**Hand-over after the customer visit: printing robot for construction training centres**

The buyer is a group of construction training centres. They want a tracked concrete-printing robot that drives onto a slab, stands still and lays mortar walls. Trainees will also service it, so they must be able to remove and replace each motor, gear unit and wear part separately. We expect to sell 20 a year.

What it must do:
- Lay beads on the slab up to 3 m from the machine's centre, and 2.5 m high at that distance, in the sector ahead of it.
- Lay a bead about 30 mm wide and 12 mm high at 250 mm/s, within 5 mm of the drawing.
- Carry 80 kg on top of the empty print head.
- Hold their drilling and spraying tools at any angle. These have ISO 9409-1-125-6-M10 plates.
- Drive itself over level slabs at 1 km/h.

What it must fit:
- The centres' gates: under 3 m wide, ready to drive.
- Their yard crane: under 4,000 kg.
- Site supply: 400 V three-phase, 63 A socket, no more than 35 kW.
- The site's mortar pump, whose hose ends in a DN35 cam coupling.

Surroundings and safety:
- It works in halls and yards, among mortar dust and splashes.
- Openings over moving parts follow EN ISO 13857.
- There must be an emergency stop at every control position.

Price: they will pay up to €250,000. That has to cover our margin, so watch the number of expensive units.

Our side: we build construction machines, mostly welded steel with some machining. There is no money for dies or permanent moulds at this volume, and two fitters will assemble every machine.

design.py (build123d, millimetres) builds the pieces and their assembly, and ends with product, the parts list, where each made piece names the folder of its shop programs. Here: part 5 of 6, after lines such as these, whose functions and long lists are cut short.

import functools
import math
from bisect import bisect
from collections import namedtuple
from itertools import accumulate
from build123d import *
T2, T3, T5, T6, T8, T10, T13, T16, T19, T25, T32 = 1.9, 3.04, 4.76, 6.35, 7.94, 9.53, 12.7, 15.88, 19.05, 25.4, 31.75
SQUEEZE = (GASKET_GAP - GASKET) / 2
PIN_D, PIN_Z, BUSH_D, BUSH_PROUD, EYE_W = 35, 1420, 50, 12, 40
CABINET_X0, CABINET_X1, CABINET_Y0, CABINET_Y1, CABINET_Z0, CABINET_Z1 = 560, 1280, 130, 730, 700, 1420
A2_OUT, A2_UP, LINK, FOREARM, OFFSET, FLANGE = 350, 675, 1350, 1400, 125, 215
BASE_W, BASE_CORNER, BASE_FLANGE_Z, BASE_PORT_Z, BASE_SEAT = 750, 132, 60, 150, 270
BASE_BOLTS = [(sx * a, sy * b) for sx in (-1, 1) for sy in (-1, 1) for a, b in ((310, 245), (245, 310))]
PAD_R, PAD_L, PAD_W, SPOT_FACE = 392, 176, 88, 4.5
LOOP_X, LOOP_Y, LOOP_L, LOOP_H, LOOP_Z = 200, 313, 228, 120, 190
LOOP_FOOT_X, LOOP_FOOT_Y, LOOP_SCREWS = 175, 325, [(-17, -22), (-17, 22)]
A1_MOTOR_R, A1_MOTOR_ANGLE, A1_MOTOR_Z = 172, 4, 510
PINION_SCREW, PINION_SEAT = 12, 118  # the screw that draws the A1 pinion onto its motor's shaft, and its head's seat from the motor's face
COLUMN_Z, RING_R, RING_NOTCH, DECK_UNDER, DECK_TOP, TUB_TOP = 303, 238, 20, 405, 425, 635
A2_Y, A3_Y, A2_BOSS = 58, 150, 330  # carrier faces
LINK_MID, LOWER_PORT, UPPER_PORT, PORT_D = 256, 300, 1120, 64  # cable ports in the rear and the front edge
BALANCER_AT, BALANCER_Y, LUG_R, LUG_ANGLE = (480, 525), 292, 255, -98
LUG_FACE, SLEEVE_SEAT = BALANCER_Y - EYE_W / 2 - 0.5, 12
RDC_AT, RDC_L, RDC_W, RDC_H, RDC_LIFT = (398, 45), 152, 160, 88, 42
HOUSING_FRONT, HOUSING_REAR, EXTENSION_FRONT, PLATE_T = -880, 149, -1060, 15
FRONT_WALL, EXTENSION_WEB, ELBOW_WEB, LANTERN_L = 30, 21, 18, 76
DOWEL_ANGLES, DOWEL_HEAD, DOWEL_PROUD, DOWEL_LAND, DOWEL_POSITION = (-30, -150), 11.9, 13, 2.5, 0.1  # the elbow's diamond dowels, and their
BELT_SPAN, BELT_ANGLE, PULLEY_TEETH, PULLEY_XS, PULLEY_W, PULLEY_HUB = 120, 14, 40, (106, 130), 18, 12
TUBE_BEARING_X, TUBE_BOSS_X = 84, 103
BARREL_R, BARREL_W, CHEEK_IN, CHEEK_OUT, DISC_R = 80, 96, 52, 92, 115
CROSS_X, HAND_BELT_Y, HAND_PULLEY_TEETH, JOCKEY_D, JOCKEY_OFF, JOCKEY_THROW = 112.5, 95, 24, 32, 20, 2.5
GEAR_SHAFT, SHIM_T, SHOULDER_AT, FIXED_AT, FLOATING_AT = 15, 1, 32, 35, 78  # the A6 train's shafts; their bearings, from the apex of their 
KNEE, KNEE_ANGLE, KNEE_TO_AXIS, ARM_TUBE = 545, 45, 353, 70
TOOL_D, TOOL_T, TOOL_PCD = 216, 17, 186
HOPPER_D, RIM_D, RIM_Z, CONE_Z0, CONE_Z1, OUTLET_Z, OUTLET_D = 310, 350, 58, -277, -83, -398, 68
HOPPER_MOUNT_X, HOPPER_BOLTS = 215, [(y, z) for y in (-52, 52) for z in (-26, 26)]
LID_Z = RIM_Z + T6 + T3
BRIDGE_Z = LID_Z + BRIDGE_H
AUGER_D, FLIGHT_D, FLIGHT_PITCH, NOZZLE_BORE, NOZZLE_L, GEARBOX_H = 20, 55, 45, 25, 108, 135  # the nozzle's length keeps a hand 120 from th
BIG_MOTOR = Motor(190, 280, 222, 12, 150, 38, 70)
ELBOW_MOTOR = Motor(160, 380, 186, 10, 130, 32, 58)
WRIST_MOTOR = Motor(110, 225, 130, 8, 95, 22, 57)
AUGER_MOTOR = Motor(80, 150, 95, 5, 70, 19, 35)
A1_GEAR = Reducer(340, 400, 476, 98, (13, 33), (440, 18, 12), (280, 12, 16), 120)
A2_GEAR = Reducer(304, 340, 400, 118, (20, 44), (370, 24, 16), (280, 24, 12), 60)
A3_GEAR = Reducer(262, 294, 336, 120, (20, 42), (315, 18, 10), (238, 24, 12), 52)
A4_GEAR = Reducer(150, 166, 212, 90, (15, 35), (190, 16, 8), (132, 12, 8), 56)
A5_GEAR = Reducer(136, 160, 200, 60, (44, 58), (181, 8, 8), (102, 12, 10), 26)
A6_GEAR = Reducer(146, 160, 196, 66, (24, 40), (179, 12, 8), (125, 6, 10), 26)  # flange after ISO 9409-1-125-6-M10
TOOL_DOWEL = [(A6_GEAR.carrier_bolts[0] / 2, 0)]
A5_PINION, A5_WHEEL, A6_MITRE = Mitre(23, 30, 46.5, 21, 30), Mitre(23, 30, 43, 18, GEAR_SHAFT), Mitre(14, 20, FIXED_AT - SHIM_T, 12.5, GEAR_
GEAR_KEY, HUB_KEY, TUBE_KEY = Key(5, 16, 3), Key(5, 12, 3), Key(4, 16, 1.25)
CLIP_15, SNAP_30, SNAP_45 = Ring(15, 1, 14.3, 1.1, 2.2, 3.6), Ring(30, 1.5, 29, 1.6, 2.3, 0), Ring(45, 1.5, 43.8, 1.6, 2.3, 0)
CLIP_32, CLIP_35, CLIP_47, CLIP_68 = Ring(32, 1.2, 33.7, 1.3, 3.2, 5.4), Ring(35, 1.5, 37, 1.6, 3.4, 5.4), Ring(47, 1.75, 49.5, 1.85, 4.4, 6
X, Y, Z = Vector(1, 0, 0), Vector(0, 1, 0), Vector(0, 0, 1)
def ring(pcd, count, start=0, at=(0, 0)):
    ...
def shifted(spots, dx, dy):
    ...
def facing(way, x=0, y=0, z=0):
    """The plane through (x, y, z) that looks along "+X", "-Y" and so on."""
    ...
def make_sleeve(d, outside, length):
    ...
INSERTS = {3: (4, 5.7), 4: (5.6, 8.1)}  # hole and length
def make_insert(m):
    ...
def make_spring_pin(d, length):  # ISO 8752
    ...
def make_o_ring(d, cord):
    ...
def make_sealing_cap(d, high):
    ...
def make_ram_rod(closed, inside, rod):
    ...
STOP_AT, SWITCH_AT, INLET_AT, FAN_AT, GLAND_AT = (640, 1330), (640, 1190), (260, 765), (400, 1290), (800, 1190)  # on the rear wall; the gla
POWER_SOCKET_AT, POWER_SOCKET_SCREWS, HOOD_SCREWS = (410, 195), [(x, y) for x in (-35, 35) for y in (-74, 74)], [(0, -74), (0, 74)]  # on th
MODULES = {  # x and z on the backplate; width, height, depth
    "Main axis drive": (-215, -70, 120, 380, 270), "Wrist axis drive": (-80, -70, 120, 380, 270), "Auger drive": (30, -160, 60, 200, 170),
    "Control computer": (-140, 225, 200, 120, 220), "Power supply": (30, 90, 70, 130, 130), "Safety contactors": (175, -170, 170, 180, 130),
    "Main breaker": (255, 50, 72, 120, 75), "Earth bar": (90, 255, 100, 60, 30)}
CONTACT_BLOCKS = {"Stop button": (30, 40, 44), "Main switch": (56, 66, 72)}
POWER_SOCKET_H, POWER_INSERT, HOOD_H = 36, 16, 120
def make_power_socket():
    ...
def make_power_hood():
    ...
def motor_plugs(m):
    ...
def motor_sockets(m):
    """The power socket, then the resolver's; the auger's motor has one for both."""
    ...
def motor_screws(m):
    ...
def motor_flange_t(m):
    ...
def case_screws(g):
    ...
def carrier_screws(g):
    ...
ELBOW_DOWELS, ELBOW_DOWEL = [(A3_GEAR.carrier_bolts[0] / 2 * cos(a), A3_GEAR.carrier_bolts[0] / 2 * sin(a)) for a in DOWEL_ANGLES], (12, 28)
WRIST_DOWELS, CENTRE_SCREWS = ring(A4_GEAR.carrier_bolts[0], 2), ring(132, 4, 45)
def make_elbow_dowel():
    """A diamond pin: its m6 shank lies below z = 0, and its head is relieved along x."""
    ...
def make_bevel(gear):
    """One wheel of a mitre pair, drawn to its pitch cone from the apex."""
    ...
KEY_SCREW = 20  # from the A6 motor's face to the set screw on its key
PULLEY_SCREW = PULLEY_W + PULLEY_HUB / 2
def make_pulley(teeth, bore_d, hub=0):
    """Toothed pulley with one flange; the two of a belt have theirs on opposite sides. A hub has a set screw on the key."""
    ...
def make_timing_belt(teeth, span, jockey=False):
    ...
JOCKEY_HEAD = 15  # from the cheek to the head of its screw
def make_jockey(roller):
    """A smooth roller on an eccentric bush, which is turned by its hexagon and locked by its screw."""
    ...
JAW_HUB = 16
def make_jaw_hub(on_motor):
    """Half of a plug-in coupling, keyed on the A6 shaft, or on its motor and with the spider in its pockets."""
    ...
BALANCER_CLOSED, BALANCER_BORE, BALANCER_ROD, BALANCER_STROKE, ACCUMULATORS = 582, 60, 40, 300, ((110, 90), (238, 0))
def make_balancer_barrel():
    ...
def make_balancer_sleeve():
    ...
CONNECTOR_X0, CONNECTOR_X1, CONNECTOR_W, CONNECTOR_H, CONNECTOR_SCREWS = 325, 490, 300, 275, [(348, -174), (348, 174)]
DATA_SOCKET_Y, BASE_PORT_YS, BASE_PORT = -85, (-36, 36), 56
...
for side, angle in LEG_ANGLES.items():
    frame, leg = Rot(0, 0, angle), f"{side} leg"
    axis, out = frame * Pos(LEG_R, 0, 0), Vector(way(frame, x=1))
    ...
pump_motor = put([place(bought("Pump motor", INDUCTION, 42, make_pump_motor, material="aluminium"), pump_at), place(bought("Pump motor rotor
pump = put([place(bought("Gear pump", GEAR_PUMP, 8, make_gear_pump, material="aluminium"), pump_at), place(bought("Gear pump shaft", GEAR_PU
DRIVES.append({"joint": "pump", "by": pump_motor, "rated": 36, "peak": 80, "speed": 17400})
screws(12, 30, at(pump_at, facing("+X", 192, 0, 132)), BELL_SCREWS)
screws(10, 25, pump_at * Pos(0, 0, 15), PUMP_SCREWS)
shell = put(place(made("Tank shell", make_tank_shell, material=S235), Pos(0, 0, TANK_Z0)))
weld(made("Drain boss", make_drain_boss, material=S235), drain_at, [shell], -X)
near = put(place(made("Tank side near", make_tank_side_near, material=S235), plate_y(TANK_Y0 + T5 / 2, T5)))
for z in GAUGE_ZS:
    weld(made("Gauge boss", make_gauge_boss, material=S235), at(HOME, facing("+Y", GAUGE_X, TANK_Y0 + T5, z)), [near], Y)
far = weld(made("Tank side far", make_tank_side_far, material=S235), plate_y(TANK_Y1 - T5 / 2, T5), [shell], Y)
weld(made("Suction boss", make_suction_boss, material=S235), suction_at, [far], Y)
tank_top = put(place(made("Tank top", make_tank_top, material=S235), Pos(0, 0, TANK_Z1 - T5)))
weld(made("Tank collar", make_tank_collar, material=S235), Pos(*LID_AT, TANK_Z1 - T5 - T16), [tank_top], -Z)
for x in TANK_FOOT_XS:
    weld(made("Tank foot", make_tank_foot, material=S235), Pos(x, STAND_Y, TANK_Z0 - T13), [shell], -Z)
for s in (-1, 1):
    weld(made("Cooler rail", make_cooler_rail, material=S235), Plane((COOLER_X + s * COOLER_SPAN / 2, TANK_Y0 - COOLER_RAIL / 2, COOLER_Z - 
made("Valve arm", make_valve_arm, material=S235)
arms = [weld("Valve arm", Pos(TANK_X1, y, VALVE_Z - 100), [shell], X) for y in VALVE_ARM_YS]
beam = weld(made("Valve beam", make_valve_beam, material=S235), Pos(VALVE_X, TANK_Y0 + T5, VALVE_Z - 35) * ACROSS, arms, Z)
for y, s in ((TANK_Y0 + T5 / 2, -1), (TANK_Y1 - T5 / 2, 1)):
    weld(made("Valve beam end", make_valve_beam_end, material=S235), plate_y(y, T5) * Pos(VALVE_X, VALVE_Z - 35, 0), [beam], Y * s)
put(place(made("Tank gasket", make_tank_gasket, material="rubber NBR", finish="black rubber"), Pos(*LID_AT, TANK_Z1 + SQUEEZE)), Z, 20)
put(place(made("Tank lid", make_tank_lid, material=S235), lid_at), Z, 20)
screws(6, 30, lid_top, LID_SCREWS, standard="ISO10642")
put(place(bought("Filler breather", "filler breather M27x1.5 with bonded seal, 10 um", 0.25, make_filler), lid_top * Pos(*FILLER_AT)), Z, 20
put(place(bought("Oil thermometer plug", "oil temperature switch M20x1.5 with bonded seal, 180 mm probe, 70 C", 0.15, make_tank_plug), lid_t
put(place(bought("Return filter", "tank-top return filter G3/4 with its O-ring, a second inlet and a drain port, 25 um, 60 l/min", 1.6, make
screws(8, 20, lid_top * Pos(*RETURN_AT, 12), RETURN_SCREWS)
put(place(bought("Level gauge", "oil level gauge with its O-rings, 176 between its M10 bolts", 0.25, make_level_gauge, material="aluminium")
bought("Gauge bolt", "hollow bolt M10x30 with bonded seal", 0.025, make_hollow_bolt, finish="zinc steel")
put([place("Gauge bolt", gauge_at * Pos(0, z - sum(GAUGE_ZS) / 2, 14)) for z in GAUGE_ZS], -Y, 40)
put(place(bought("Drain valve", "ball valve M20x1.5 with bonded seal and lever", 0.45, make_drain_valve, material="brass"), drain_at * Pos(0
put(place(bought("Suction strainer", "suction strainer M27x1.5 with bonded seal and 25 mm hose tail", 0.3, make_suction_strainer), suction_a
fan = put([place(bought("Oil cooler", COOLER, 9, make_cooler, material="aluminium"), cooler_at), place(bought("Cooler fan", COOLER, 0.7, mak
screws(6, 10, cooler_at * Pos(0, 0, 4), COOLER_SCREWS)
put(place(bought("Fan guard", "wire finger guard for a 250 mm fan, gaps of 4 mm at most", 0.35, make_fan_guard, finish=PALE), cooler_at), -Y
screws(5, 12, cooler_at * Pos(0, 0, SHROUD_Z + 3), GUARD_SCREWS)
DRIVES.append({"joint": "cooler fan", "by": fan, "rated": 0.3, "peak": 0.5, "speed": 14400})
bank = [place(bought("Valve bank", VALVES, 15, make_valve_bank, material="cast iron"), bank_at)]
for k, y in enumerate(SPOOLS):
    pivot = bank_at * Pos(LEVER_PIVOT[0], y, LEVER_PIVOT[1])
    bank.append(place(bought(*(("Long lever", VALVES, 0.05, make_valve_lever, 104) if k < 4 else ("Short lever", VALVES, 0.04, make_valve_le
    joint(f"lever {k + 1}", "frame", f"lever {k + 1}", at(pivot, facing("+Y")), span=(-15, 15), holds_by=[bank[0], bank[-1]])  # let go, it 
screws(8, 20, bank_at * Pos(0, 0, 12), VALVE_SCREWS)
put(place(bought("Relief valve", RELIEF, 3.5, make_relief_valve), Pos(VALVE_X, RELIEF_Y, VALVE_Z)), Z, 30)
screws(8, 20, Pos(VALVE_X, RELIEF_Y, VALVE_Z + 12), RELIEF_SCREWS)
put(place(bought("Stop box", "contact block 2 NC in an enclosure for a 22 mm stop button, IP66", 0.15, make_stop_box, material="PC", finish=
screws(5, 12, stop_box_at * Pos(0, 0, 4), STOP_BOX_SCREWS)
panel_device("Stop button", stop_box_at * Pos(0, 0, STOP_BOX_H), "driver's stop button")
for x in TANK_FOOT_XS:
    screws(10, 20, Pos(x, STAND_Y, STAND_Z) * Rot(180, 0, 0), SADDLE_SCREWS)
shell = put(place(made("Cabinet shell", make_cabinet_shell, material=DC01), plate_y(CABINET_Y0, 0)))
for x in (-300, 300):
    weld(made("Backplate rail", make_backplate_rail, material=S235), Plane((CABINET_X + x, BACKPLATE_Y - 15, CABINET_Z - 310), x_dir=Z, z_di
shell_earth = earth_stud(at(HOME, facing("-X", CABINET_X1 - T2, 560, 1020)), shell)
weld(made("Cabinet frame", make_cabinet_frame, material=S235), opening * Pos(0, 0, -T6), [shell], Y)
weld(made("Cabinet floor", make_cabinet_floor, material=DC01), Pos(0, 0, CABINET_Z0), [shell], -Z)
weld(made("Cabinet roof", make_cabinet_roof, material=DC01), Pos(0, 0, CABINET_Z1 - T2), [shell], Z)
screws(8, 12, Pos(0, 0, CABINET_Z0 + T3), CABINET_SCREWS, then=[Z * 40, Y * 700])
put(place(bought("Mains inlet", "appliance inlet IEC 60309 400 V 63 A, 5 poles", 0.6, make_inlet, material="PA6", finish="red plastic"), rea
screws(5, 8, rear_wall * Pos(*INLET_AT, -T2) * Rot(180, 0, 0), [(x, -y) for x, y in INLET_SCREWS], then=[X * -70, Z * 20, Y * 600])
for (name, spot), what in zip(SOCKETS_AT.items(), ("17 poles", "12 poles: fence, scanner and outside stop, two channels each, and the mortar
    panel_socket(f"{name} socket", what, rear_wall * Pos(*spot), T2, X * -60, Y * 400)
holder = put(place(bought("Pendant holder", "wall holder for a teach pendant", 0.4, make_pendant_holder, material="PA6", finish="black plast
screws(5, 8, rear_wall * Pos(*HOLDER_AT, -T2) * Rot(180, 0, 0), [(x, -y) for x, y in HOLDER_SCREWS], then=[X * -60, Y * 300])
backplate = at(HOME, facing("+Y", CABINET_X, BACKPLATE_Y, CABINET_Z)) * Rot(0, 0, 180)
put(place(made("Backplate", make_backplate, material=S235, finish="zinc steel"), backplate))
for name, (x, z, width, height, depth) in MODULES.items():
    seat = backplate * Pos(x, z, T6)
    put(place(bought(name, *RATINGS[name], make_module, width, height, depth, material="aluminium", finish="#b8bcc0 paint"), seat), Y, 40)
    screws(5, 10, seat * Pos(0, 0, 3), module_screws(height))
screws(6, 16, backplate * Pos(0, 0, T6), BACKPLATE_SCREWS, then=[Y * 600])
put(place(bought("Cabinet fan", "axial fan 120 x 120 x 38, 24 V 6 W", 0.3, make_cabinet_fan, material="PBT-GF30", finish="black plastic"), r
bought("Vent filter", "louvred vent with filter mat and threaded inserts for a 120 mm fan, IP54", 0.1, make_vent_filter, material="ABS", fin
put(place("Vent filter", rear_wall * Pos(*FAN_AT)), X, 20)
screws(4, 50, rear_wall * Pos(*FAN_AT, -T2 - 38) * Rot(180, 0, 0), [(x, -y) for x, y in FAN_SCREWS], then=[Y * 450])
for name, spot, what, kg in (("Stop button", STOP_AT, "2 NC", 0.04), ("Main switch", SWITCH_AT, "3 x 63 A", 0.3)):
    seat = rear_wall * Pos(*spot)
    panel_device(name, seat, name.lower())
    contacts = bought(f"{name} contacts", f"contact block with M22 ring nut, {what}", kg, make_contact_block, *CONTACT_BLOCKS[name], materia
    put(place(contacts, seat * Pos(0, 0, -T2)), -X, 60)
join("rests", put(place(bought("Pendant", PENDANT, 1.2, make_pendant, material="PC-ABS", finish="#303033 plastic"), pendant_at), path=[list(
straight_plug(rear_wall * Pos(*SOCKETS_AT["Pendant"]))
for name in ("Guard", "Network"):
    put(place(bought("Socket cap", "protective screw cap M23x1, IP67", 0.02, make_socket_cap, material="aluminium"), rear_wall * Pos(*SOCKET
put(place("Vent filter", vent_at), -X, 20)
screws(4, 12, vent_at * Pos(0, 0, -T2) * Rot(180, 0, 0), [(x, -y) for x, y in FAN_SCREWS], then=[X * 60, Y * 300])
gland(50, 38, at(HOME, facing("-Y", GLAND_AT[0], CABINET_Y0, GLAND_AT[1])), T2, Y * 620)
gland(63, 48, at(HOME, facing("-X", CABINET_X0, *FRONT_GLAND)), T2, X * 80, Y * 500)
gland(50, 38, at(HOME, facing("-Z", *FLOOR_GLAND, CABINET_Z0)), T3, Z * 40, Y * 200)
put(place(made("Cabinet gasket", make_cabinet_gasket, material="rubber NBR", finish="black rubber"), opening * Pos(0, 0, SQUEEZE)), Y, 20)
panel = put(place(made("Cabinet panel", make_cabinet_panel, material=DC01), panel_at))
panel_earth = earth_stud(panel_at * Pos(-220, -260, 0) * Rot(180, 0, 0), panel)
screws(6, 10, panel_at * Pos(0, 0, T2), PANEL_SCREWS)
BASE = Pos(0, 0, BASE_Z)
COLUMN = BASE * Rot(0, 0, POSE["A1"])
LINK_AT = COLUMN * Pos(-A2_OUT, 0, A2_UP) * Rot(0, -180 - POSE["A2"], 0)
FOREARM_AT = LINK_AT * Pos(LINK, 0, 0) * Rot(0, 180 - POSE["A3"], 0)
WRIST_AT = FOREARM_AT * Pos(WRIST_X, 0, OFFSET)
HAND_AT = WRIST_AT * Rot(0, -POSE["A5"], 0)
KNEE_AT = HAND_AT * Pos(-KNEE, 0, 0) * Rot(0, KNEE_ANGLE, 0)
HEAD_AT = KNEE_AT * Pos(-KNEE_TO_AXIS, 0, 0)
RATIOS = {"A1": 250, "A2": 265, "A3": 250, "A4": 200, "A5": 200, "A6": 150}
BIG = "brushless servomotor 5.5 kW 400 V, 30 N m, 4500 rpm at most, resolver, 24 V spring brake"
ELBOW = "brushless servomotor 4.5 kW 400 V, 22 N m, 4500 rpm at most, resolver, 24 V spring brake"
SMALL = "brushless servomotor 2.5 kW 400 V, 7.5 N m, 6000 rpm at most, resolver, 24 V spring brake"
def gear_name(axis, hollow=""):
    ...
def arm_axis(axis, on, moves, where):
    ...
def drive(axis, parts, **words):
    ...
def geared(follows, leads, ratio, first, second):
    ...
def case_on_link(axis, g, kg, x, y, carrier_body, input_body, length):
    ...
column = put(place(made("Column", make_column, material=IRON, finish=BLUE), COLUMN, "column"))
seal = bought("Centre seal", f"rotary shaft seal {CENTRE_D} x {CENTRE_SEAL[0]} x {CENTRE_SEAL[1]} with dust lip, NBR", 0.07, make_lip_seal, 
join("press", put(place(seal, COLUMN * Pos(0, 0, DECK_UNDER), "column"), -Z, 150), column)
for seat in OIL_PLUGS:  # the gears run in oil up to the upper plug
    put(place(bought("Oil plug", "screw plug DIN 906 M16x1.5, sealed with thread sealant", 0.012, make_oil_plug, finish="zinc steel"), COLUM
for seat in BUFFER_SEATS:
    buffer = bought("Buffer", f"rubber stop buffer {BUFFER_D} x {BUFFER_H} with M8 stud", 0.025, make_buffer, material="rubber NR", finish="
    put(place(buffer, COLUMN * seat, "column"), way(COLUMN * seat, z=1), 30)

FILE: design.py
a1_at, a1_motor_at = BASE * Pos(0, 0, BASE_SEAT), COLUMN * Pos(*A1_MOTOR_AT, A1_MOTOR_Z) * Rot(180, 0, 0)
a1 = reducer("A1", A1_GEAR, gear_name("A1", "hollow "), 96, a1_at, "frame", "column", "A1 rotor", a1_motor_at)
put(a1[:2] + a1[3:], -Z, 260)
COPIES["A1 reducer case"][0] = COLUMN * Pos(0, 0, BASE_SEAT)
screws(12, 40, COLUMN * Pos(0, 0, BASE_SEAT + A1_GEAR.flange[0]) * Rot(180, 0, 0), case_screws(A1_GEAR), "column")
begin()
put(place(made("Centre tube", make_centre_tube, material="steel C45", finish="steel"), BASE))
PIECES["Centre O-ring"], SHAPES["Centre O-ring"] = {"bought": "ORING {}x{}".format(*CENTRE_RING), "material": "rubber NBR", "finish": "black rubber"}, (make_o_ring, CENTRE_RING[:2])
put(place("Centre O-ring", BASE * Pos(0, 0, CENTRE_RING[2])), Z, 180)
finish("centre tube", -Z, 200)
screws(5, 16, BASE * Pos(0, 0, BASE_SEAT - 8) * Rot(180, 0, 0), CENTRE_SCREWS)
base = put(place(made("Base", make_base, material=IRON, finish=GREY), BASE), -Z, 30)
screws(16, 45, BASE * Pos(0, 0, BASE_SEAT - 24) * Rot(180, 0, 0), carrier_screws(A1_GEAR))
finish("base and column", Z, 100)
for y in BASE_PORT_YS:
    grommet(BASE_PORT, 44, at(BASE, facing("+X", 184, y, BASE_PORT_Z)), base)
grommet(SHOULDER_PORT, 56, at(COLUMN, facing("-X", -50, *SHOULDER_PORT_AT)), column, "column")
begin()  # the reducer's pinion slides onto the key at the bench, and goes in and out with the motor
a1_motor = put(motor("Main", BIG_MOTOR, BIG, 30, a1_motor_at, "column", "A1 rotor"))
put(a1[2], -Z, BIG_MOTOR.reach)
screws(PINION_SCREW, 70, a1_motor_at * Pos(0, 0, PINION_SEAT), body="A1 rotor")
finish("A1 motor", Z, 280)
screws(12, 35, a1_motor_at * Pos(0, 0, -motor_flange_t(BIG_MOTOR)) * Rot(180, 0, 0), motor_screws(BIG_MOTOR), "column")
plugs(BIG_MOTOR, a1_motor_at, "column")
arm_axis("A1", "frame", "column", a1_at)
joint("A1 rotor", "column", "A1 rotor", a1_motor_at)
geared("A1 rotor", "A1", RATIOS["A1"], a1[2], a1[1])
drive("A1", a1_motor)
made("Fork loop", make_fork_loop), made("Loop foot", make_loop_foot)
for sx in (-1, 1):
    for sy in (-1, 1):
        begin()
        seat = BASE * Pos(sx * LOOP_FOOT_X, sy * LOOP_FOOT_Y, BASE_FLANGE_Z) * Rot(0, 0, 90 - 90 * sx)
        foot = put(place("Loop foot", seat))
        weld("Fork loop", BASE * Pos(sx * LOOP_X, 0, 0) * Rot(0, 0, 90 - 90 * sy) * plate_x(-T19 / 2), [foot], Z)
        finish(f"fork loop {sx} {sy}", Y * sy, 200)
        screws(12, 30, seat * Pos(0, 0, T13), LOOP_SCREWS)
begin()
connector_at = BASE * plate_x(CONNECTOR_X1) * Pos(0, BASE_FLANGE_Z, 0)
box = put(place(made("Connector box", make_connector_box, material=S235), connector_at))
walls = made("Connector side near", make_connector_side_near, material=S235), made("Connector side far", make_connector_side_far, material=S235)
for s, wall, spot in zip((-1, 1), walls, CONNECTOR_SCREWS):
    side = weld(wall, BASE * plate_y(s * (CONNECTOR_W - T3) / 2, T3), [box], Y * s)
    weld(made("Connector foot", make_connector_foot, material=S235), BASE * Pos(*spot, BASE_FLANGE_Z), [side], Y * s)
data_socket_at, power_socket_at = connector_at * Pos(DATA_SOCKET_Y, BASE_PORT_Z - BASE_FLANGE_Z, 0), at(BASE, facing("+Y", POWER_SOCKET_AT[0], CONNECTOR_W / 2, POWER_SOCKET_AT[1]))
panel_socket("Data socket", "17 poles", data_socket_at, T3, X * -400)
HEAVY = "modular connector size 48B, 690 V, IP65: 9 x 40 A, 12 x 25 A, 30 x 16 A and earth"
put(place(bought("Power socket", f"keyed panel socket of a {HEAVY}", 0.9, make_power_socket, material="aluminium"), power_socket_at), Y, 30)
screws(6, 12, power_socket_at * Pos(0, 0, -T3) * Rot(180, 0, 0), POWER_SOCKET_SCREWS, then=[Y * -20, X * -400])
finish("connector box", X, 300)
screws(8, 20, BASE * Pos(0, 0, BASE_FLANGE_Z + T6), CONNECTOR_SCREWS)

# ---- Link arm with both reducers
begin()
link = put(place(made("Link arm", make_link_arm, material=IRON, finish=BLUE), LINK_AT, "link arm"))
for face in (facing("-Z", LOWER_PORT, LINK_MID, -146), facing("+Z", UPPER_PORT, LINK_MID, 115)):
    grommet(PORT_D, 24, at(LINK_AT, face), link, "link arm")
a2 = case_on_link("A2", A2_GEAR, 70, 0, A2_Y, "column", "A2 rotor", 50)
a3 = case_on_link("A3", A3_GEAR, 50, LINK, A3_Y, "forearm", "A3 rotor", 35)
a2_at, a3_at = at(COLUMN, facing("+Y", -A2_OUT, A2_Y, A2_UP)), at(FOREARM_AT, facing("+Y", 0, A3_Y))
for axis, where in (("A2", a2_at), ("A3", a3_at)):  # carrier, discs and input are clocked to the motor's side
    for part in ("carrier", "discs", "input"):
        COPIES[f"{axis} reducer {part}"][0] = where
finish("link arm", way(COLUMN, y=1), 150)
screws(12, 45, a2_at * Pos(0, 0, -30) * Rot(180, 0, 0), carrier_screws(A2_GEAR), "column")
a2_motor = put(motor("Main", BIG_MOTOR, BIG, 30, a2_at, "column", "A2 rotor"), way(a2_at, z=-1), 350)
screws(12, 30, a2_at * Pos(0, 0, -motor_flange_t(BIG_MOTOR)) * Rot(180, 0, 0), motor_screws(BIG_MOTOR), "column")
plugs(BIG_MOTOR, a2_at, "column")
arm_axis("A2", "column", "link arm", a2_at * Rot(180, 0, 0))
joint("A2 rotor", "column", "A2 rotor", a2_at)
geared("A2 rotor", "A2", -RATIOS["A2"], a2[2], a2[0])
drive("A2", a2_motor)

# ---- Balancer: it pulls with 16 kN at its dead centre, where the link arm stands upright, and with 23 kN (5.8 kN m) at full reach.
# Of the 8.1 kN m that weight and payload ask, it leaves A2 with 3.3 kN m at most, either way, in any pose.
BALANCER = "gas-over-oil balancing cylinder 60/40 x 300 with bushed eyes, two 0.7 l diaphragm accumulators and gauge, 100 to 150 bar"
lug = (COLUMN.inverse() * LINK_AT * Pos(LUG_AT[0], BALANCER_Y, LUG_AT[1])).position
anchor = Vector(BALANCER_AT[0], BALANCER_Y, BALANCER_AT[1])
BALANCER_OUT = (lug - anchor).length - BALANCER_CLOSED
balancer_at = COLUMN * Plane(anchor, x_dir=lug - anchor, z_dir=Y.cross(lug - anchor)).location
put([place(bought("Balancer barrel", BALANCER, 19, make_balancer_barrel, finish="#3a3636 paint"), balancer_at, "balancer barrel"),
     place(bought("Balancer rod", BALANCER, 6.5, make_ram_rod, BALANCER_CLOSED, BALANCER_BORE, BALANCER_ROD, finish="chrome"), balancer_at * Pos(BALANCER_OUT, 0, 0), "balancer rod")], way(COLUMN, y=1), 200)
made("Balancer sleeve", make_balancer_sleeve, material="alloy steel 42CrMo4", finish="blackened steel")
for spot, owner in ((anchor, "column"), (lug, "link arm")):
    seat = at(COLUMN, facing("+Y", spot.X, LUG_FACE, spot.Z))
    put(place("Balancer sleeve", seat, owner), way(seat, z=1), 60)
    screws(20, 90, seat * Pos(0, 0, EYE_W + 7), body=owner)
joint("balancer swing", "column", "balancer barrel", at(COLUMN, facing("+Y", *anchor)), span=(-3, 34))  # it swings from -1 to 32 over the range of A2
joint("balancer stroke", "balancer barrel", "balancer rod", at(balancer_at, facing("+X", 300)), "slide", (-BALANCER_OUT, BALANCER_STROKE - BALANCER_OUT))

LOOPS = [{"between": ["balancer rod", "link arm"], "at": point(COLUMN, *lug), "axis": way(COLUMN, y=1)}]

# ---- Resolver box
rdc_at = COLUMN * Pos(*RDC_AT, TUB_TOP)
board_at = rdc_at * Pos(0, 0, RDC_LIFT + 14 + BOARD_T) * Rot(180, 0, 0)  # its sockets look down
rdc = put(place(made("Resolver box", make_resolver_box, material=NYLON, finish=BLUE), rdc_at, "column"), Z, 30)
for m, spots, z in ((3, BOARD_SCREWS, 14), (4, RDC_LID_SCREWS, RDC_RIM)):
    insert = bought(f"Insert M{m}", f"knurled heat-set insert M{m} x {INSERTS[m][1]}", 0.0003 * (m - 2), make_insert, m, material="brass", finish="brass")
    join("press", rdc, *put([place(insert, rdc_at * Pos(*spot, RDC_LIFT + z), "column") for spot in spots], Z, 100))
bought("Large washer", "washer ISO 7093 6.4 x 18 x 1.6", 0.003, make_sleeve, 6.4, 18, 1.6, finish="zinc steel")
put([place("Large washer", rdc_at * Pos(*spot, 5), "column") for spot in RDC_SCREWS], Z, 140)
screws(6, 20, rdc_at * Pos(0, 0, 6.6), RDC_SCREWS, "column")
grommet(RDC_PORT, 22, rdc_at * Pos(0, 0, -17), column, "column")
put(place(made("Resolver board", make_resolver_board, material="FR4", finish="green"), board_at, "column"), Z, 100)
screws(3, 8, rdc_at * Pos(0, 0, RDC_LIFT + 14 + BOARD_T), BOARD_SCREWS, "column")
put(place(made("Resolver gasket", make_resolver_gasket, material="rubber NBR", finish="black rubber"), rdc_at * Pos(0, 0, RDC_LIFT + RDC_RIM + SQUEEZE), "column"), Z, 20)
put(place(made("Resolver lid", make_resolver_lid, material="aluminium 5052-H32", finish=BLUE), rdc_at * Pos(0, 0, RDC_LIFT + RDC_H - T5), "column"), Z, 20)
screws(4, 12, rdc_at * Pos(0, 0, RDC_LIFT + RDC_H), RDC_LID_SCREWS, "column", "ISO10642")

# ---- Forearm
FORWARD, SIDEWAYS = Vector(way(FOREARM_AT, x=-1)), Vector(way(FOREARM_AT, y=1))


def on_axis(x):
    """On the forearm's axis, looking rearward."""
    return at(FOREARM_AT, facing("+X", x, 0, OFFSET))


def steady(axis, what, kg, inner):
    """Puts a tube down and slides its needle bearings and their spacers in."""
    s, (width, spacer), xs, body = SHAFTS[axis], STEADIES[axis], steady_xs(axis), f"{axis} tube"
    tube = put(place(body, on_axis(s.front), body))
    name = bought(f"{inner} bearing", f"needle bearing {what}, greased, {SHAFTS[inner[:2]].d} x {s.bore} x {width}", kg, make_sleeve, SHAFTS[inner[:2]].d + 0.04, s.bore, width, finish="steel")

    def slide_in(what, x, length, ahead):
        return put(place(what, on_axis(x), body), FORWARD if ahead else -FORWARD, (x + length - s.front if ahead else s.rear - x) + 10)
    for stack, ahead in [(xs[1::-1], True), (xs[2:], False)] if axis == "A4" else [(xs, False)]:
        for k, x in enumerate(stack):
            if k:
                slide_in(f"{axis} tube spacer", min(x, stack[k - 1]) + width, spacer, ahead)
            needles = slide_in(name, x, width, ahead)
            if x in (xs[0], xs[-1]):
                join("glue", needles, tube)
    return tube


def shaft_ring(axis, k, shaft, body, *moves):
    x, side = SHAFTS[axis].rings[k]
    circlip(SHAFTS[axis].ring, on_axis(x) * Rot(90 - 90 * side, 0, 0), shaft, body, *moves)


def shaft_key_in(axis, k, body, *then):
    x, key = SHAFTS[axis].keys[k]
    fit_key(key, SHAFTS[axis].d, on_axis(x), 0, body, *then)


made("A4 tube", make_a4_tube, material="steel C45", finish="steel"), made("A5 tube", make_a5_tube, material="steel C45", finish="steel")
made("A4 tube spacer", make_a4_tube_spacer, material="aluminium 6063-T6", finish="aluminium"), made("A5 tube spacer", make_a5_tube_spacer, material="aluminium 6063-T6", finish="aluminium")
made("A6 shaft", make_a6_shaft, material="hardened shaft steel", finish="steel")
PULLEY = f"timing pulley {PULLEY_TEETH}-5M-15, one flange"
begin()
housing = put(place(made("Arm housing", make_arm_housing, material=A356, finish=BLUE), FOREARM_AT, "forearm"))
# The dowels are pressed into the bare housing with their relief toward the axis: the pilot centres the A3 carrier, and they only clock it
bought("Elbow dowel", "hardened diamond locating pin, shank {} m6, {} long, head {}".format(*ELBOW_DOWEL, DOWEL_HEAD), 0.02, make_elbow_dowel, finish="steel")
join("press", housing, *put([place("Elbow dowel", a3_at * Pos(*spot, 0) * Rot(0, 0, angle), "forearm") for spot, angle in zip(ELBOW_DOWELS, DOWEL_ANGLES)], SIDEWAYS, 30))
tube_bearing = put(bearing(6909, SHAFTS["A4"].d, 68, 12, on_axis(TUBE_BEARING_X), "A4 tube", "forearm"), -FORWARD, 120)
join("press", tube_bearing[1], housing)
circlip(CLIP_68, on_axis(TUBE_BEARING_X + 12), housing, "forearm", FORWARD * -80)
extension_at = on_axis(HOUSING_FRONT) * Rot(180, 0, 0)
put(place(made("Arm extension", make_arm_extension, material=A356, finish=BLUE), extension_at, "forearm"), FORWARD, 20)
screws(12, 50, extension_at * Pos(0, 0, EXTENSION_WEB), FRONT_SCREWS, "forearm", washers=True)
begin()
a4_tube = steady("A4", "NK 30/20", 0.065, "A5 tube")
shaft_ring("A4", 0, a4_tube, "A4 tube", FORWARD * -60)
shaft_key_in("A4", 0, "A4 tube")
finish("A4 tube", FORWARD, 1250)
join("press", a4_tube, tube_bearing[0])
a4 = put(reducer("A4", A4_GEAR, gear_name("A4", "hollow "), 13, on_axis(A4_FACE), "wrist", "forearm", "A4 tube"), FORWARD, 120)
screws(8, 35, on_axis(A4_FACE + A4_GEAR.flange[0]) * Rot(180, 0, 0), case_screws(A4_GEAR), "forearm")
for k in (1, 2):
    shaft_ring("A4", k, a4_tube, "A4 tube", FORWARD * -80)
shaft_key_in("A4", 1, "A4 tube", FORWARD * -80)
pulleys = {"A4": put(place(bought("A4 tube pulley", f"{PULLEY}, keyed bore 45", 0.2, make_pulley, PULLEY_TEETH, 45, finish="steel"), on_axis(PULLEY_XS[0]), "A4 tube"), -FORWARD, 80)}
shaft_ring("A4", 3, a4_tube, "A4 tube", FORWARD * -60)

# ---- Wrist: three mitre pairs carry the drives round the bends. Every gear is keyed, and backs through a shim or a ground ring on a ball bearing that is held both ways, or through a shim on its reducer's input.
MITRES = "spiral bevel gearbox set, module 2, {0} and {0} teeth, keyed bores".format
bought("A5 bevel pinion", MITRES(30), 0.17, make_bevel, A5_PINION, finish="steel"), bought("A5 bevel wheel", MITRES(30), 0.2, make_bevel, A5_WHEEL, finish="steel")
bought("A6 bevel wheel", MITRES(20), 0.07, make_bevel, A6_MITRE, finish="steel")
made("Cross shaft", make_cross_shaft, material="steel C45", finish="steel"), made("Setting ring", make_setting_ring, material="steel C45", finish="steel")
made("Shaft spacer", make_shaft_spacer, material="steel C45", finish="steel"), made("Pulley spacer", make_pulley_spacer, material="steel C45", finish="steel")
bought("Hand pulley", "timing pulley 24-5M-15, one flange, keyed bore 15", 0.11, make_pulley, HAND_PULLEY_TEETH, GEAR_SHAFT, finish="steel")
TURNED = Rot(180, 0, 0)


def gear_on_input(name, gear, apex, shaft, body):
    """Shim, key, wheel and circlip on the stub of a reducer's input."""
    off = Vector(way(apex, z=-50))
    shim(apex * Pos(0, 0, gear.back), body, off)
    fit_key(GEAR_KEY, GEAR_SHAFT, apex, (gear.toe + gear.back) / 2, body)
    wheel = put(place(name, apex, body), path=[list(off)])
    circlip(CLIP_15, apex * Pos(0, 0, gear.toe) * TURNED, shaft, body, off)
    return wheel


def belt_shaft(apex, body, host, host_body, turn, *way_out):
    """A cross shaft goes into its gear, which lies ready. Its fixed bearing sits in host, its floating one in the hand, close to the pulley."""
    begin()
    shaft = put(place("Cross shaft", apex, body))
    rings = put(bearing(6002, GEAR_SHAFT, 32, 9, apex * Pos(0, 0, FIXED_AT), body, host_body), -SIDEWAYS, 40)
    shim(apex * Pos(0, 0, A6_MITRE.back), body, SIDEWAYS * -40)
    fit_key(GEAR_KEY, GEAR_SHAFT, apex, CROSS_KEYS[0], body)
    finish(body, SIDEWAYS, 110)
    circlip(CLIP_32, apex * Pos(0, 0, FIXED_AT + 9), host, host_body, SIDEWAYS * 90)
    circlip(CLIP_15, apex * Pos(0, 0, A6_MITRE.toe) * TURNED, shaft, body, SIDEWAYS * -3, *way_out)
    put(place("Shaft spacer", apex * Pos(0, 0, FIXED_AT + 9), body), SIDEWAYS, 90)
    floating = put(bearing(6002, GEAR_SHAFT, 32, 9, apex * Pos(0, 0, FLOATING_AT), body, "hand"), SIDEWAYS, 50)
    join("press", shaft, rings[0], floating[0])
    put(place("Pulley spacer", apex * Pos(0, 0, FLOATING_AT + 9), body), SIDEWAYS, 40)
    fit_key(GEAR_KEY, GEAR_SHAFT, apex, CROSS_KEYS[1], body)
    pulley = put(place("Hand pulley", apex * Pos(0, 0, CROSS_KEYS[1]) * Rot(turn, 0, 0) * Pos(0, 0, -PULLEY_W / 2), body), SIDEWAYS, 30)
    shim(apex * Pos(0, 0, CROSS_END - SHIM_T), body, SIDEWAYS * 20)
    circlip(CLIP_15, apex * Pos(0, 0, CROSS_END), shaft, body, SIDEWAYS * 20)
    return pulley


begin()
wrist = put(place(made("Wrist body", make_wrist_body, material=IRON, finish=BLUE), WRIST_AT, "wrist"))
neck = put(bearing(6906, SHAFTS["A5"].d, 47, 9, on_axis(WRIST_X + NECK_BEARING_X), "A5 tube", "wrist"), FORWARD, 150)
join("press", neck[1], wrist)
circlip(CLIP_47, on_axis(WRIST_X + NECK_BEARING_X) * TURNED, wrist, "wrist", FORWARD * 150)
begin()
a5_tube = steady("A5", "NK 15/16", 0.022, "A6 shaft")
shaft_ring("A5", 1, a5_tube, "A5 tube", FORWARD * 60)
finish("A5 tube", -FORWARD, 320)
join("press", a5_tube, neck[0])
put(place("Setting ring", on_axis(WRIST_X + A5_PINION.back), "A5 tube"), FORWARD, 150)  # ground to the pair's tooth pattern
shaft_key_in("A5", 0, "A5 tube", FORWARD * 150)
a5_pinion = put(place("A5 bevel pinion", on_axis(WRIST_X), "A5 tube"), path=[list(FORWARD * 28), list(SIDEWAYS * -130)])
shaft_ring("A5", 0, a5_tube, "A5 tube", FORWARD * 120)
transfer_at, nose_at = at(WRIST_AT, facing("+Y")), on_axis(WRIST_X) * TURNED
transfer_wheel = put(place("A6 bevel wheel", transfer_at, "transfer shaft"), path=[list(SIDEWAYS * -2.5), list(FORWARD * 6), list(SIDEWAYS * -130)])
a6_shaft = put(place("A6 shaft", on_axis(SHAFTS["A6"].front), "A6 rotor"), -FORWARD, 1650)
shaft_ring("A6", 0, a6_shaft, "A6 rotor", FORWARD * 90)
shaft_key_in("A6", 0, "A6 rotor", FORWARD * 90)
a6_first = put(place("A6 bevel wheel", nose_at, "A6 rotor"), FORWARD, 90)
shim(nose_at * Pos(0, 0, A6_MITRE.back), "A6 rotor", FORWARD * 70)
begin()
cartridge = put(place(made("Bearing cartridge", make_bearing_cartridge, material="steel C45", finish=BLUE), nose_at, "wrist"))
nose_rings = put(bearing(6002, GEAR_SHAFT, 32, 9, nose_at * Pos(0, 0, FIXED_AT), "A6 rotor", "wrist"), FORWARD, 50)
circlip(CLIP_32, nose_at * Pos(0, 0, FIXED_AT + 9), cartridge, "wrist", FORWARD * 40)
finish("bearing cartridge", FORWARD, 60)
join("press", a6_shaft, nose_rings[0])
screws(4, 12, nose_at * Pos(0, 0, CARTRIDGE_X + CARTRIDGE_T), [(x, -y) for x, y in CARTRIDGE_SCREWS], "wrist", "ISO10642")
shim(nose_at * Pos(0, 0, FIXED_AT + 9), "A6 rotor", FORWARD * 50)
shaft_ring("A6", 1, a6_shaft, "A6 rotor", FORWARD * 50)
cap = bought("Bore cap", "sealing cap 32 x 7, rubber-covered", 0.008, make_sealing_cap, 32.2, 7, material="rubber NBR", finish="black rubber")
join("press", put(place(cap, on_axis(WRIST_X - CARTRIDGE_X - CARTRIDGE_T + 1), "wrist"), FORWARD, 20), cartridge)
begin()
hand = put(place(made("Hand", make_hand, material=A356, finish=BLUE), HAND_AT, "hand"))
cross_at, outward = at(HAND_AT, facing("+Y", -CROSS_X)), Vector(way(HAND_AT, x=-1))
cross_wheel = put(place("A6 bevel wheel", cross_at, "cross shaft"), path=[list(SIDEWAYS * -4), list(outward * 110)])
cross_pulley = belt_shaft(cross_at, "cross shaft", hand, "hand", 180, outward * 110)
begin()
a6_at = at(HAND_AT, facing("+X", -FLANGE))
a6 = put(reducer("A6", A6_GEAR, gear_name("A6"), 9, a6_at, "head", "hand", "A6 input"))
a6_pinion = gear_on_input("A6 bevel wheel", A6_MITRE, at(a6_at, facing("-Z", z=FLANGE - CROSS_X)), a6[2], "A6 input")
finish("A6 gear", outward, 100)
screws(8, 30, a6_at * Pos(0, 0, A6_GEAR.flange[0]) * TURNED, case_screws(A6_GEAR), "hand")
finish("hand", outward, 250)
hand_pulleys = [belt_shaft(transfer_at, "transfer shaft", wrist, "wrist", 0, way(WRIST_AT, z=22), SIDEWAYS * -130), cross_pulley]
begin()
a5_at = at(WRIST_AT, facing("-Y", 0, -BARREL_W / 2))
a5 = put(reducer("A5", A5_GEAR, gear_name("A5"), 8, a5_at, "wrist", "hand", "A5 input"))
COPIES["A5 reducer case"][0] = at(HAND_AT, facing("-Y", 0, -BARREL_W / 2))
a5_wheel = gear_on_input("A5 bevel wheel", A5_WHEEL, at(WRIST_AT, facing("-Y")), a5[2], "A5 input")
finish("A5 gear", -SIDEWAYS, 100)
screws(10, 75, a5_at * Pos(0, 0, A5_GEAR.length), carrier_screws(A5_GEAR), "wrist")
cheek = at(HAND_AT, facing("-Y", 0, -CHEEK_OUT))
screws(8, 30, cheek * Pos(0, 0, A5_GEAR.flange[1] - A5_GEAR.flange[0]), case_screws(A5_GEAR), "hand")
put(place(made("Wrist cover", make_wrist_cover, material=NYLON, finish=BLUE), cheek, "hand"), -SIDEWAYS, 40)
screws(5, 25, cheek * Pos(0, 0, 16), WRIST_COVER_SCREWS, "hand")
cheek = at(HAND_AT, facing("+Y", 0, CHEEK_OUT))
JOCKEY, jockey_at = f"eccentric belt tensioner with a smooth {JOCKEY_D} mm roller on needles, {JOCKEY_THROW} mm throw", cheek * Pos(-CROSS_X / 2, JOCKEY_OFF, 0)
jockey = put([place(bought("Jockey bush", JOCKEY, 0.055, make_jockey, False, finish="steel"), jockey_at, "hand"), place(bought("Jockey roller", JOCKEY, 0.06, make_jockey, True, finish="steel"), jockey_at, "jockey")], SIDEWAYS, 30)
screws(6, 30, jockey_at * Pos(JOCKEY_THROW, 0, JOCKEY_HEAD), body="hand")
hand_belt = put(place(bought("Hand belt", "timing belt 350-5M-15", 0.02, make_timing_belt, HAND_PULLEY_TEETH, CROSS_X, True, material="rubber CR", finish="black rubber"), cross_at * Pos(0, 0, HAND_BELT_Y), "hand"), in_place="wound")  # endless: it slips on slack, before the jockey
put(place(made("Belt cover", make_belt_cover, material=NYLON, finish=BLUE), cheek, "hand"), SIDEWAYS, 40)
screws(5, 25, cheek * Pos(0, 0, 16), BELT_COVER_SCREWS, "hand")
finish("wrist", FORWARD, 1320)
screws(8, 30, on_axis(A4_FACE - 19) * TURNED, carrier_screws(A4_GEAR), "wrist", outward=120)
bought("Dowel", "spring pin ISO 8752 8 x 30", 0.007, make_spring_pin, 8, 30, finish="blackened steel")
for y, z in WRIST_DOWELS:
    join("press", put(place("Dowel", on_axis(A4_FACE - 4) * Pos(y, z, 0), "wrist"), path=[list(FORWARD * 36), list(SIDEWAYS * 2 * y)]), wrist, a4[1])

# ---- The three wrist motors, behind the elbow


def on_key(where, height, z, body, length=6):
    """A set screw on a key whose top stands that high over the axis."""
    screws(6, length, at(where, facing("+X", height + length, 0, z)), body=body, standard="ISO4026")


shaft_key_in("A5", 1, "A5 tube", FORWARD * -60)
pulleys["A5"] = put(place(bought("A5 tube pulley", f"{PULLEY}, hub, keyed bore 30", 0.43, make_pulley, PULLEY_TEETH, 30, 48, finish="steel"), on_axis(PULLEY_XS[1]), "A5 tube"), -FORWARD, 80)
on_key(on_axis(PULLEY_XS[1]), SHAFTS["A5"].d / 2 + TUBE_KEY.b - TUBE_KEY.sunk, PULLEY_SCREW, "A5 tube")
coupling_at = on_axis(COUPLING_X)
shaft_key_in("A6", 1, "A6 rotor")
put(place(bought("Shaft hub", "hub of a backlash-free jaw coupling, size 19, steel, keyed bore 15", 0.14, make_jaw_hub, False, finish="steel"), coupling_at, "A6 rotor"), -FORWARD, 40)
on_key(coupling_at, GEAR_SHAFT / 2 + HUB_KEY.b - HUB_KEY.sunk, JAW_HUB / 2, "A6 rotor", 10)
plate_at = FOREARM_AT * plate_x(HOUSING_REAR)
begin()
motor_plate = put(place(made("Motor plate", make_motor_plate, material="aluminium 6061-T6", finish=BLUE), plate_at, "forearm"))
made("Plate nut", make_plate_nut, material="steel C45", finish="blackened steel")
put([place("Plate nut", plate_at * Pos(*spot, 0.5), "forearm") for axis in ("A4", "A5") for spot in shifted(motor_screws(WRIST_MOTOR), *WRIST_MOTORS[axis])], FORWARD, 20)
finish("motor plate", -FORWARD, 60)
screws(10, 35, plate_at * Pos(0, 0, PLATE_T), PLATE_SCREWS, "forearm", washers=True)
for spot in PLATE_DOWELS:
    join("press", put(place("Dowel", plate_at * Pos(*spot, 1), "forearm"), -FORWARD, 45), housing, motor_plate)
put(place(made("Harness saddle", make_harness_saddle, material=NYLON, finish=BLUE), plate_at, "forearm"), way(FOREARM_AT, z=-1), 40)
screws(6, 20, at(plate_at, facing("-Y", 0, PLATE_Z0 - 6, PLATE_T / 2)), [(y, 0) for y in SADDLE_YS], "forearm", washers=True)
for x, z in (*SIDE_BOSSES, FRONT_BOSS):
    cable_clamp(at(FOREARM_AT, facing("+Y", x, BOSS_Y, z)), "forearm")
put(place(made("Motor lantern", make_motor_lantern, material="aluminium 6061-T6", finish="#3a3636 paint"), on_axis(MOTOR_X), "forearm"), -FORWARD, 60)
bought("Wrist belt", "timing belt 440-5M-15", 0.025, make_timing_belt, PULLEY_TEETH, BELT_SPAN, material="rubber CR", finish="black rubber")
bought("Motor pulley", f"{PULLEY}, hub, keyed bore {WRIST_MOTOR.shaft}", 0.45, make_pulley, PULLEY_TEETH, WRIST_MOTOR.shaft, 40, finish="steel")
WRIST_SEATS = {axis: at(FOREARM_AT, facing("-X", MOTOR_X + LANTERN_L * (axis == "A6"), y, z)) for axis, (y, z) in WRIST_MOTORS.items()}
wrist_motors, belts = {}, {}
for axis, (y, z) in WRIST_MOTORS.items():
    seat, rotor = WRIST_SEATS[axis], f"{axis} rotor"
    begin()
    wrist_motors[axis] = put(motor("Wrist", WRIST_MOTOR, SMALL, 9.5, seat, "forearm", rotor))
    if axis == "A6":
        end = put(place(bought("Motor hub", f"hub and spider of a backlash-free jaw coupling, size 19, 17 N m, keyed bore {WRIST_MOTOR.shaft}", 0.28, make_jaw_hub, True, finish="steel"), coupling_at, rotor), FORWARD, 60)
        on_key(seat, 0.6 * WRIST_MOTOR.shaft, KEY_SCREW, rotor)
    else:
        x = PULLEY_XS[axis == "A5"]
        end = put(place("Motor pulley", at(FOREARM_AT, facing("+X", x, y, z)), rotor), FORWARD, 60)
        on_key(seat, 0.6 * WRIST_MOTOR.shaft, MOTOR_X - x - PULLEY_SCREW, rotor)
    finish(f"{axis} motor", -FORWARD, 120)
    screws(8, 100 if axis == "A6" else 25, seat * Pos(0, 0, -motor_flange_t(WRIST_MOTOR)) * TURNED, motor_screws(WRIST_MOTOR), "forearm")
    plugs(WRIST_MOTOR, seat, "forearm")
    joint(rotor, "forearm", rotor, at(seat, facing("-Z", z=-100)))
    if axis != "A6":
        belt = put(place("Wrist belt", on_axis(x) * Rot(0, 0, BELT_ANGLE if y > 0 else 180 - BELT_ANGLE), "forearm"), in_place="wound")  # endless: it hangs on the tube's pulley; the motor goes in slack and is slid outward
        belts[axis] = {"follows": rotor, "drive": f"{axis} tube", "between": [end, pulleys[axis]], "belt": belt}
finish("forearm", -SIDEWAYS, 150)
screws(12, 35, a3_at * Pos(0, 0, -ELBOW_WEB) * TURNED, [(x, -y) for x, y in carrier_screws(A3_GEAR)], "forearm", washers=True)
a3_motor = put(motor("Elbow", ELBOW_MOTOR, ELBOW, 27, a3_at, "forearm", "A3 rotor"), -SIDEWAYS, 400)
screws(10, 25, a3_at * Pos(0, 0, -motor_flange_t(ELBOW_MOTOR)) * Rot(180, 0, 0), motor_screws(ELBOW_MOTOR), "forearm")
plugs(ELBOW_MOTOR, a3_at, "forearm")
arm_axis("A3", "link arm", "forearm", a3_at * Rot(180, 0, 0))
joint("A3 rotor", "forearm", "A3 rotor", a3_at)
geared("A3 rotor", "A3", RATIOS["A3"], a3[2], a3[3])
drive("A3", a3_motor)
arm_axis("A4", "forearm", "wrist", on_axis(A4_FACE))
arm_axis("A5", "wrist", "hand", a5_at)
arm_axis("A6", "hand", "head", a6_at)
joint("A4 tube", "forearm", "A4 tube", on_axis(TUBE_BEARING_X))
joint("A5 tube", "wrist", "A5 tube", on_axis(WRIST_X + NECK_BEARING_X))
joint("A5 input", "hand", "A5 input", a5_at)
joint("A6 input", "hand", "A6 input", a6_at)
joint("cross shaft", "hand", "cross shaft", cross_at * Pos(0, 0, 60))
joint("transfer shaft", "wrist", "transfer shaft", transfer_at * Pos(0, 0, 40))
joint("jockey", "hand", "jockey", jockey_at * Pos(0, 0, 12))
geared("A4 tube", "A4", RATIOS["A4"], a4[2], a4[1])
geared("A5 input", "A5", -RATIOS["A5"], a5[2], a5[1])
geared("A5 tube", "A5 input", -1, a5_pinion, a5_wheel)
geared("A6 input", "A6", RATIOS["A6"], a6[2], a6[1])
geared("cross shaft", "A6 input", 1, cross_wheel, a6_pinion)
COUPLES += [*belts.values(), {"follows": "transfer shaft", "drive": "cross shaft", "between": hand_pulleys, "belt": hand_belt},
            {"follows": "jockey", "drive": "cross shaft", "between": [jockey[1], cross_pulley], "belt": hand_belt, "crossed": True}]
geared("A6 rotor", "transfer shaft", 1, a6_first, transfer_wheel)
# The A5 motor also turns once with each turn of A4, and the A6 motor once with each of A4 and of A5; the controller adds that, and the couples leave it out
drive("A4", wrist_motors["A4"]), drive("A5", wrist_motors["A5"], **{"with": "A4"}), drive("A6", wrist_motors["A6"], **{"with": "A5"})
finish("arm", Z, 300)
screws(24, 80, BASE * Pos(0, 0, BASE_FLANGE_Z - SPOT_FACE), BASE_BOLTS, standard="ISO4017", outward=150)
hood_at = power_socket_at * Pos(0, 0, POWER_SOCKET_H)
put(place(bought("Power plug", f"hood with cable gland of a {HEAVY}", 1.1, make_power_hood, material="aluminium"), hood_at), Y, 30)
screws(6, 20, hood_at * Pos(0, 0, 10), HOOD_SCREWS)
straight_plug(data_socket_at)

# ---- Print head
DOWN, head = Vector(way(HEAD_AT, z=-1)), "head"
tool_at = at(HAND_AT, facing("-X", -FLANGE))
adapter = put(place(made("Tool adapter", make_tool_adapter, material="steel C45", finish="#3a3636 paint"), tool_at, head), outward, 20)
screws(10, 16, tool_at * Pos(0, 0, TOOL_T - 11), carrier_screws(A6_GEAR), head)
dowel = bought("Tool dowel", "spring pin ISO 8752 10 x 24", 0.009, make_spring_pin, 10, 24, finish="blackened steel")
join("press", put(place(dowel, tool_at * Pos(*TOOL_DOWEL[0], 3), head), outward, 35), adapter, a6[1])
begin()
flange = put(place(made("Tool flange", make_tool_flange), tool_at * Pos(0, 0, TOOL_T), head))
slope = weld(made("Head tube", make_head_tube), HAND_AT * Pos(-TUBE_START, 0, 0) * Rot(0, 0, 180), [flange], outward, body=head)
level = weld(made("Head elbow", make_head_elbow), KNEE_AT * Pos(-ELBOW_L, 0, 0), [slope], way(HEAD_AT, x=-1), body=head)
weld(made("Hopper flange", make_hopper_flange), HEAD_AT * plate_x(HOPPER_MOUNT_X), [level], way(HEAD_AT, x=-1), body=head)
for k in range(4):
    seat = HAND_AT * Pos(-TUBE_START, 0, 0) * Rot(0, 0, 180) * Rot(90 * k, 0, 0) * Pos(0, ARM_TUBE / 2, 0)
    weld(made("Flange gusset", make_flange_gusset), seat, [flange, slope], way(seat, y=1), body=head)
finish("head extension", outward, 30)
screws(10, 30, tool_at * Pos(0, 0, TOOL_T + T16), TOOL_SCREWS, head, outward=120)
cable_clamp(at(HAND_AT, facing("+Y", -HEAD_CLIP, ARM_TUBE / 2)), head)


def inox(name, make):
    return made(name, make, material=INOX)


begin()
begin()
shell = put(place(inox("Hopper shell", make_hopper_shell), HEAD_AT, head))
cone = weld(inox("Hopper cone", make_hopper_cone), HEAD_AT, [shell], DOWN, body=head)
weld(inox("Cone flange", make_cone_flange), HEAD_AT * Pos(0, 0, CONE_Z0 - T6), [cone], DOWN, body=head)
webs = [weld(inox("Stub web", make_stub_web), HEAD_AT * Pos(0, 0, z), [shell], way(HEAD_AT, x=1), body=head) for z in (-STUB_H / 2, STUB_H / 2 - T5)]
inox("Stub cheek", make_stub_cheek)
cheeks = [weld("Stub cheek", HEAD_AT * plate_y(s * (STUB_W - T5) / 2, T5) * Pos((STUB_X0 + STUB_X1) / 2, 0, 0), [shell, *webs], way(HEAD_AT, y=s), body=head) for s in (-1, 1)]
weld(inox("Stub flange", make_stub_flange), HEAD_AT * plate_x(STUB_X1), webs + cheeks, way(HEAD_AT, x=1), body=head)
rim = weld(inox("Hopper rim", make_hopper_rim), HEAD_AT * Pos(0, 0, RIM_Z), [shell], -DOWN, body=head)
for angle in (-90, 90):
    seat = HEAD_AT * Rot(0, 0, angle)
    weld(inox("Rim rib", make_rim_rib), seat * plate_y(0, T5) * Pos((RIM_D + HOPPER_D) / 4 - 1, RIM_Z - 30, 0), [shell, rim], way(seat, x=1), body=head)
feed_at, sensor_at = HEAD_AT * FEED_AT, HEAD_AT * SENSOR_AT * Pos(0, 0, T13 - 4)
weld(inox("Mortar coupling", make_mortar_coupling), feed_at, [shell], way(feed_at, z=1), 30, head)
weld(inox("Sensor boss", make_sensor_boss), sensor_at * Pos(0, 0, -T13), [shell], way(sensor_at, z=1), 30, head)
finish("hopper", DOWN, 100)
begin()  # the outlet tube wears, and comes off by itself
outlet = put(place(inox("Outlet tube", make_outlet_tube), HEAD_AT, head))
weld(inox("Tube flange", make_tube_flange), HEAD_AT * Pos(0, 0, OUTLET_TOP), [outlet], -DOWN, body=head)
weld(inox("Outlet flange", make_outlet_flange), HEAD_AT * Pos(0, 0, OUTLET_Z - T6), [outlet], DOWN, body=head)
put(place(made("Outlet gasket", make_outlet_gasket, material="rubber NBR", finish="black rubber"), HEAD_AT * Pos(0, 0, OUTLET_TOP + T6 + SQUEEZE), head), -DOWN, 20)
finish("outlet", DOWN, 30)
screws(6, 16, HEAD_AT * Pos(0, 0, OUTLET_TOP) * TURNED, OUTLET_SCREWS, head)
put(place(bought("Level sensor", "capacitive level sensor M20x1.5, 24 V 0.5 W, flush PEEK face, with bonded seal", 0.12, make_level_sensor, material=INOX), sensor_at, head), way(sensor_at, z=1), 30)
begin()
shaft = put(place(made("Auger shaft", make_auger_shaft, material=INOX, finish="stainless steel"), HEAD_AT, "auger"))
weld(bought("Auger flight", "helicoid flighting 55 x 20, pitch 45, right-hand, stainless 304", 0.22, make_flight, material=INOX, finish="stainless steel"), HEAD_AT * Pos(0, 0, AUGER_TIP + 4), [shaft], DOWN, 160, "auger")
for angle in (0, 180):
    seat = HEAD_AT * Rot(0, 0, angle)
    weld(made("Stirrer", make_stirrer, material=INOX, finish="stainless steel"), seat * Rot(90, 0, 0), [shaft], way(seat, x=1), body="auger")
finish("auger", -DOWN, 500)
begin()
lid = put(place(inox("Hopper lid", make_hopper_lid), HEAD_AT * Pos(0, 0, LID_Z - T3), head))
chute_at = HEAD_AT * Pos(CHUTE_X, 0, LID_Z) * UPRIGHT
chute = weld(inox("Chute", make_chute), chute_at, [lid], -DOWN, body=head)
weld(inox("Chute lip", make_chute_lip), chute_at * Pos(0, 0, CHUTE_L - T2), [lid, chute], -DOWN, body=head)
weld(inox("Bridge", make_bridge), HEAD_AT * Pos(0, 0, BRIDGE_Z) * Rot(180, 0, 0), [lid], -DOWN, body=head)
put(place(made("Auger bush", make_auger_bush, material="acetal (POM)", finish="black plastic"), HEAD_AT * Pos(0, 0, LID_Z), head), -DOWN, 130)
screws(3, 12, HEAD_AT * Pos(0, 0, LID_Z + 8), BUSH_SCREWS, head)
finish("hopper lid", -DOWN, 120)
screws(6, 10, HEAD_AT * Pos(0, 0, LID_Z), RIM_SCREWS, head)
put(place(made("Coupling guard", make_coupling_guard, material=INOX, finish="stainless steel"), HEAD_AT * Pos(0, 0, LID_Z), head), -DOWN, 130)
coupling = put(place(made("Auger coupling", make_auger_coupling, material=INOX, finish="stainless steel"), HEAD_AT * Pos(0, 0, COUPLING_Z), "auger"), -DOWN, 100)
PLANETARY = "planetary gearbox 20:1, size 80, 50 N m"
gearbox_at, servo_at = HEAD_AT * Pos(0, 0, BRIDGE_Z), HEAD_AT * Pos(0, 0, BRIDGE_Z + GEARBOX_H) * TURNED
gearbox = put([place(bought("Planetary case", PLANETARY, 1.7, make_planetary_case, material="aluminium", finish=PALE), gearbox_at, head),
               place(bought("Planetary output", PLANETARY, 0.9, make_planetary_output, finish="steel"), gearbox_at, "auger"),
               place(bought("Planetary input", PLANETARY, 0.5, make_planetary_input, finish="steel"), servo_at, "auger rotor")], -DOWN, 60)
screws(6, 16, gearbox_at * Pos(0, 0, 10), GEARBOX_SCREWS, head, outward=120)
bought("Spring pin", "spring pin ISO 8752 6 x 36", 0.005, make_spring_pin, 6, 36, finish="blackened steel")
for z in COUPLING_PINS:
    join("press", put(place("Spring pin", at(HEAD_AT, facing("+X", z=COUPLING_Z + z)), "auger"), way(HEAD_AT, x=1), 55), coupling)
servo = put(motor("Auger", AUGER_MOTOR, "brushless servomotor 750 W 400 V, 2.4 N m, 3000 rpm, encoder", 3.1, servo_at, head, "auger rotor"), -DOWN, 50)
screws(5, 16, servo_at * Pos(0, 0, -motor_flange_t(AUGER_MOTOR)) * Rot(180, 0, 0), motor_screws(AUGER_MOTOR), head)
plugs(AUGER_MOTOR, servo_at, head)
nozzle_at = HEAD_AT * Pos(0, 0, OUTLET_Z - T6) * Rot(0, 180, 0)
nozzle = put(place(inox("Nozzle", make_nozzle), nozzle_at, head), DOWN, 20)
screws(5, 12, nozzle_at * Pos(0, 0, 6), NOZZLE_SCREWS, head)
finish("print head", way(HEAD_AT, x=-1), 30)
screws(8, 20, HEAD_AT * plate_x(HOPPER_MOUNT_X + T10), HOPPER_BOLTS, head)
joint("auger", head, "auger", gearbox_at)
joint("auger rotor", head, "auger rotor", servo_at * Rot(180, 0, 0))
geared("auger rotor", "auger", 20, gearbox[2], gearbox[1])
DRIVES.append({"joint": "auger", "by": servo[:2], "rated": 45, "peak": 80, "speed": 900})  # the current limit spares the pinned shaft; 85 cm3 a turn, some 7 l/min with slip: a bead of 30 x 12 at 300 mm/s


def run(body, frame, *points):
    return [(body, Vector(point(frame, *p))) for p in points]


def fixed(*points):
    return run("frame", HOME, *points)


def headings(route):
    chords = [(b - a).normalized() for (_, a), (_, b) in zip(route, route[1:])]
    return [(a + b).normalized() for a, b in zip(chords[:1] + chords, chords + chords[-1:])]


def strand(route, u, v):
    """The route of one cable of a bundle, u and v off the bundle's middle."""
    side, out = Vector(0.1, 0.2, 1), []
    for (body, p), heading in zip(route, headings(route)):
        side = (side - heading * side.dot(heading)).normalized()
        out.append((body, p + side * u + heading.cross(side) * v))
    return out


CABLES = []


def cable(d, route, look="black rubber"):
    CABLES.append({"d": d, "finish": look, "through": [[body, [round(v, 2) for v in p], [round(v, 4) for v in heading]] for (body, p), heading in zip(route, headings(route))]})


def socket(name, row, across=0):
    """From a socket on one of the cabinet's modules into the room before them."""
    x, z, _, height, depth = MODULES[name]
    spot = (x + across, z + (row + 0.5) * 60 - 30 * (height // 60))
    return run("frame", backplate, (*spot, T6 + depth + 12), (*spot, T6 + depth + 36), (*spot, max(325, depth + 80)))


def patch(d, a, b):
    middle = (a[-1][1] + b[-1][1]) / 2
    cable(d, a + fixed((middle.X, middle.Y + min(70, (a[-1][1] - b[-1][1]).length / 3), middle.Z)) + b[::-1])


def motor_plug(body, seat, m, resolver):
    plug = motor_plugs(m)[resolver]
    return run(body, at(seat, motor_sockets(m)[resolver]), (0, -plug.tail - 22, plug.axis), (0, -plug.tail, plug.axis))


def to_stud(lug):
    return run("frame", lug, (45, 0, 6), (15, 0, 0), (0, 0, 0))


def device(y, z, depth):
    return fixed((CABINET_X1 - depth, y, z), (CABINET_X1 - depth - 40, y, z))


MAIN, WRIST, FEEDER, COMPUTER, SUPPLY, SAFETY, LEVEL, BREAKER, EARTH = MODULES
STOP_DEPTH, SWITCH_DEPTH = (T2 + depth for _, _, depth in CONTACT_BLOCKS.values())
GREEN_YELLOW = "#8fb400 rubber"
for route in (device(*INLET_AT, 35) + fixed((1135, 300, 760), (1105, 440, 765), (1100, 610, 880), (1105, 640, 1100)) + device(SWITCH_AT[0], SWITCH_AT[1] - 16, SWITCH_DEPTH)[::-1],
              device(SWITCH_AT[0], SWITCH_AT[1] + 16, SWITCH_DEPTH) + fixed((950, 660, 1180), (710, 590, 1145)) + socket(BREAKER, 1)[::-1],
              socket(BREAKER, 0) + fixed((690, 550, 1055), (748, 550, 975)) + socket(SAFETY, 2, -25)[::-1]):
    for off in ring(12, 3):
        cable(10, strand(route, *off))
cable(5, device(*STOP_AT, STOP_DEPTH) + fixed((1000, 690, 1260), (740, 600, 1020)) + socket(SAFETY, 2, 25)[::-1])
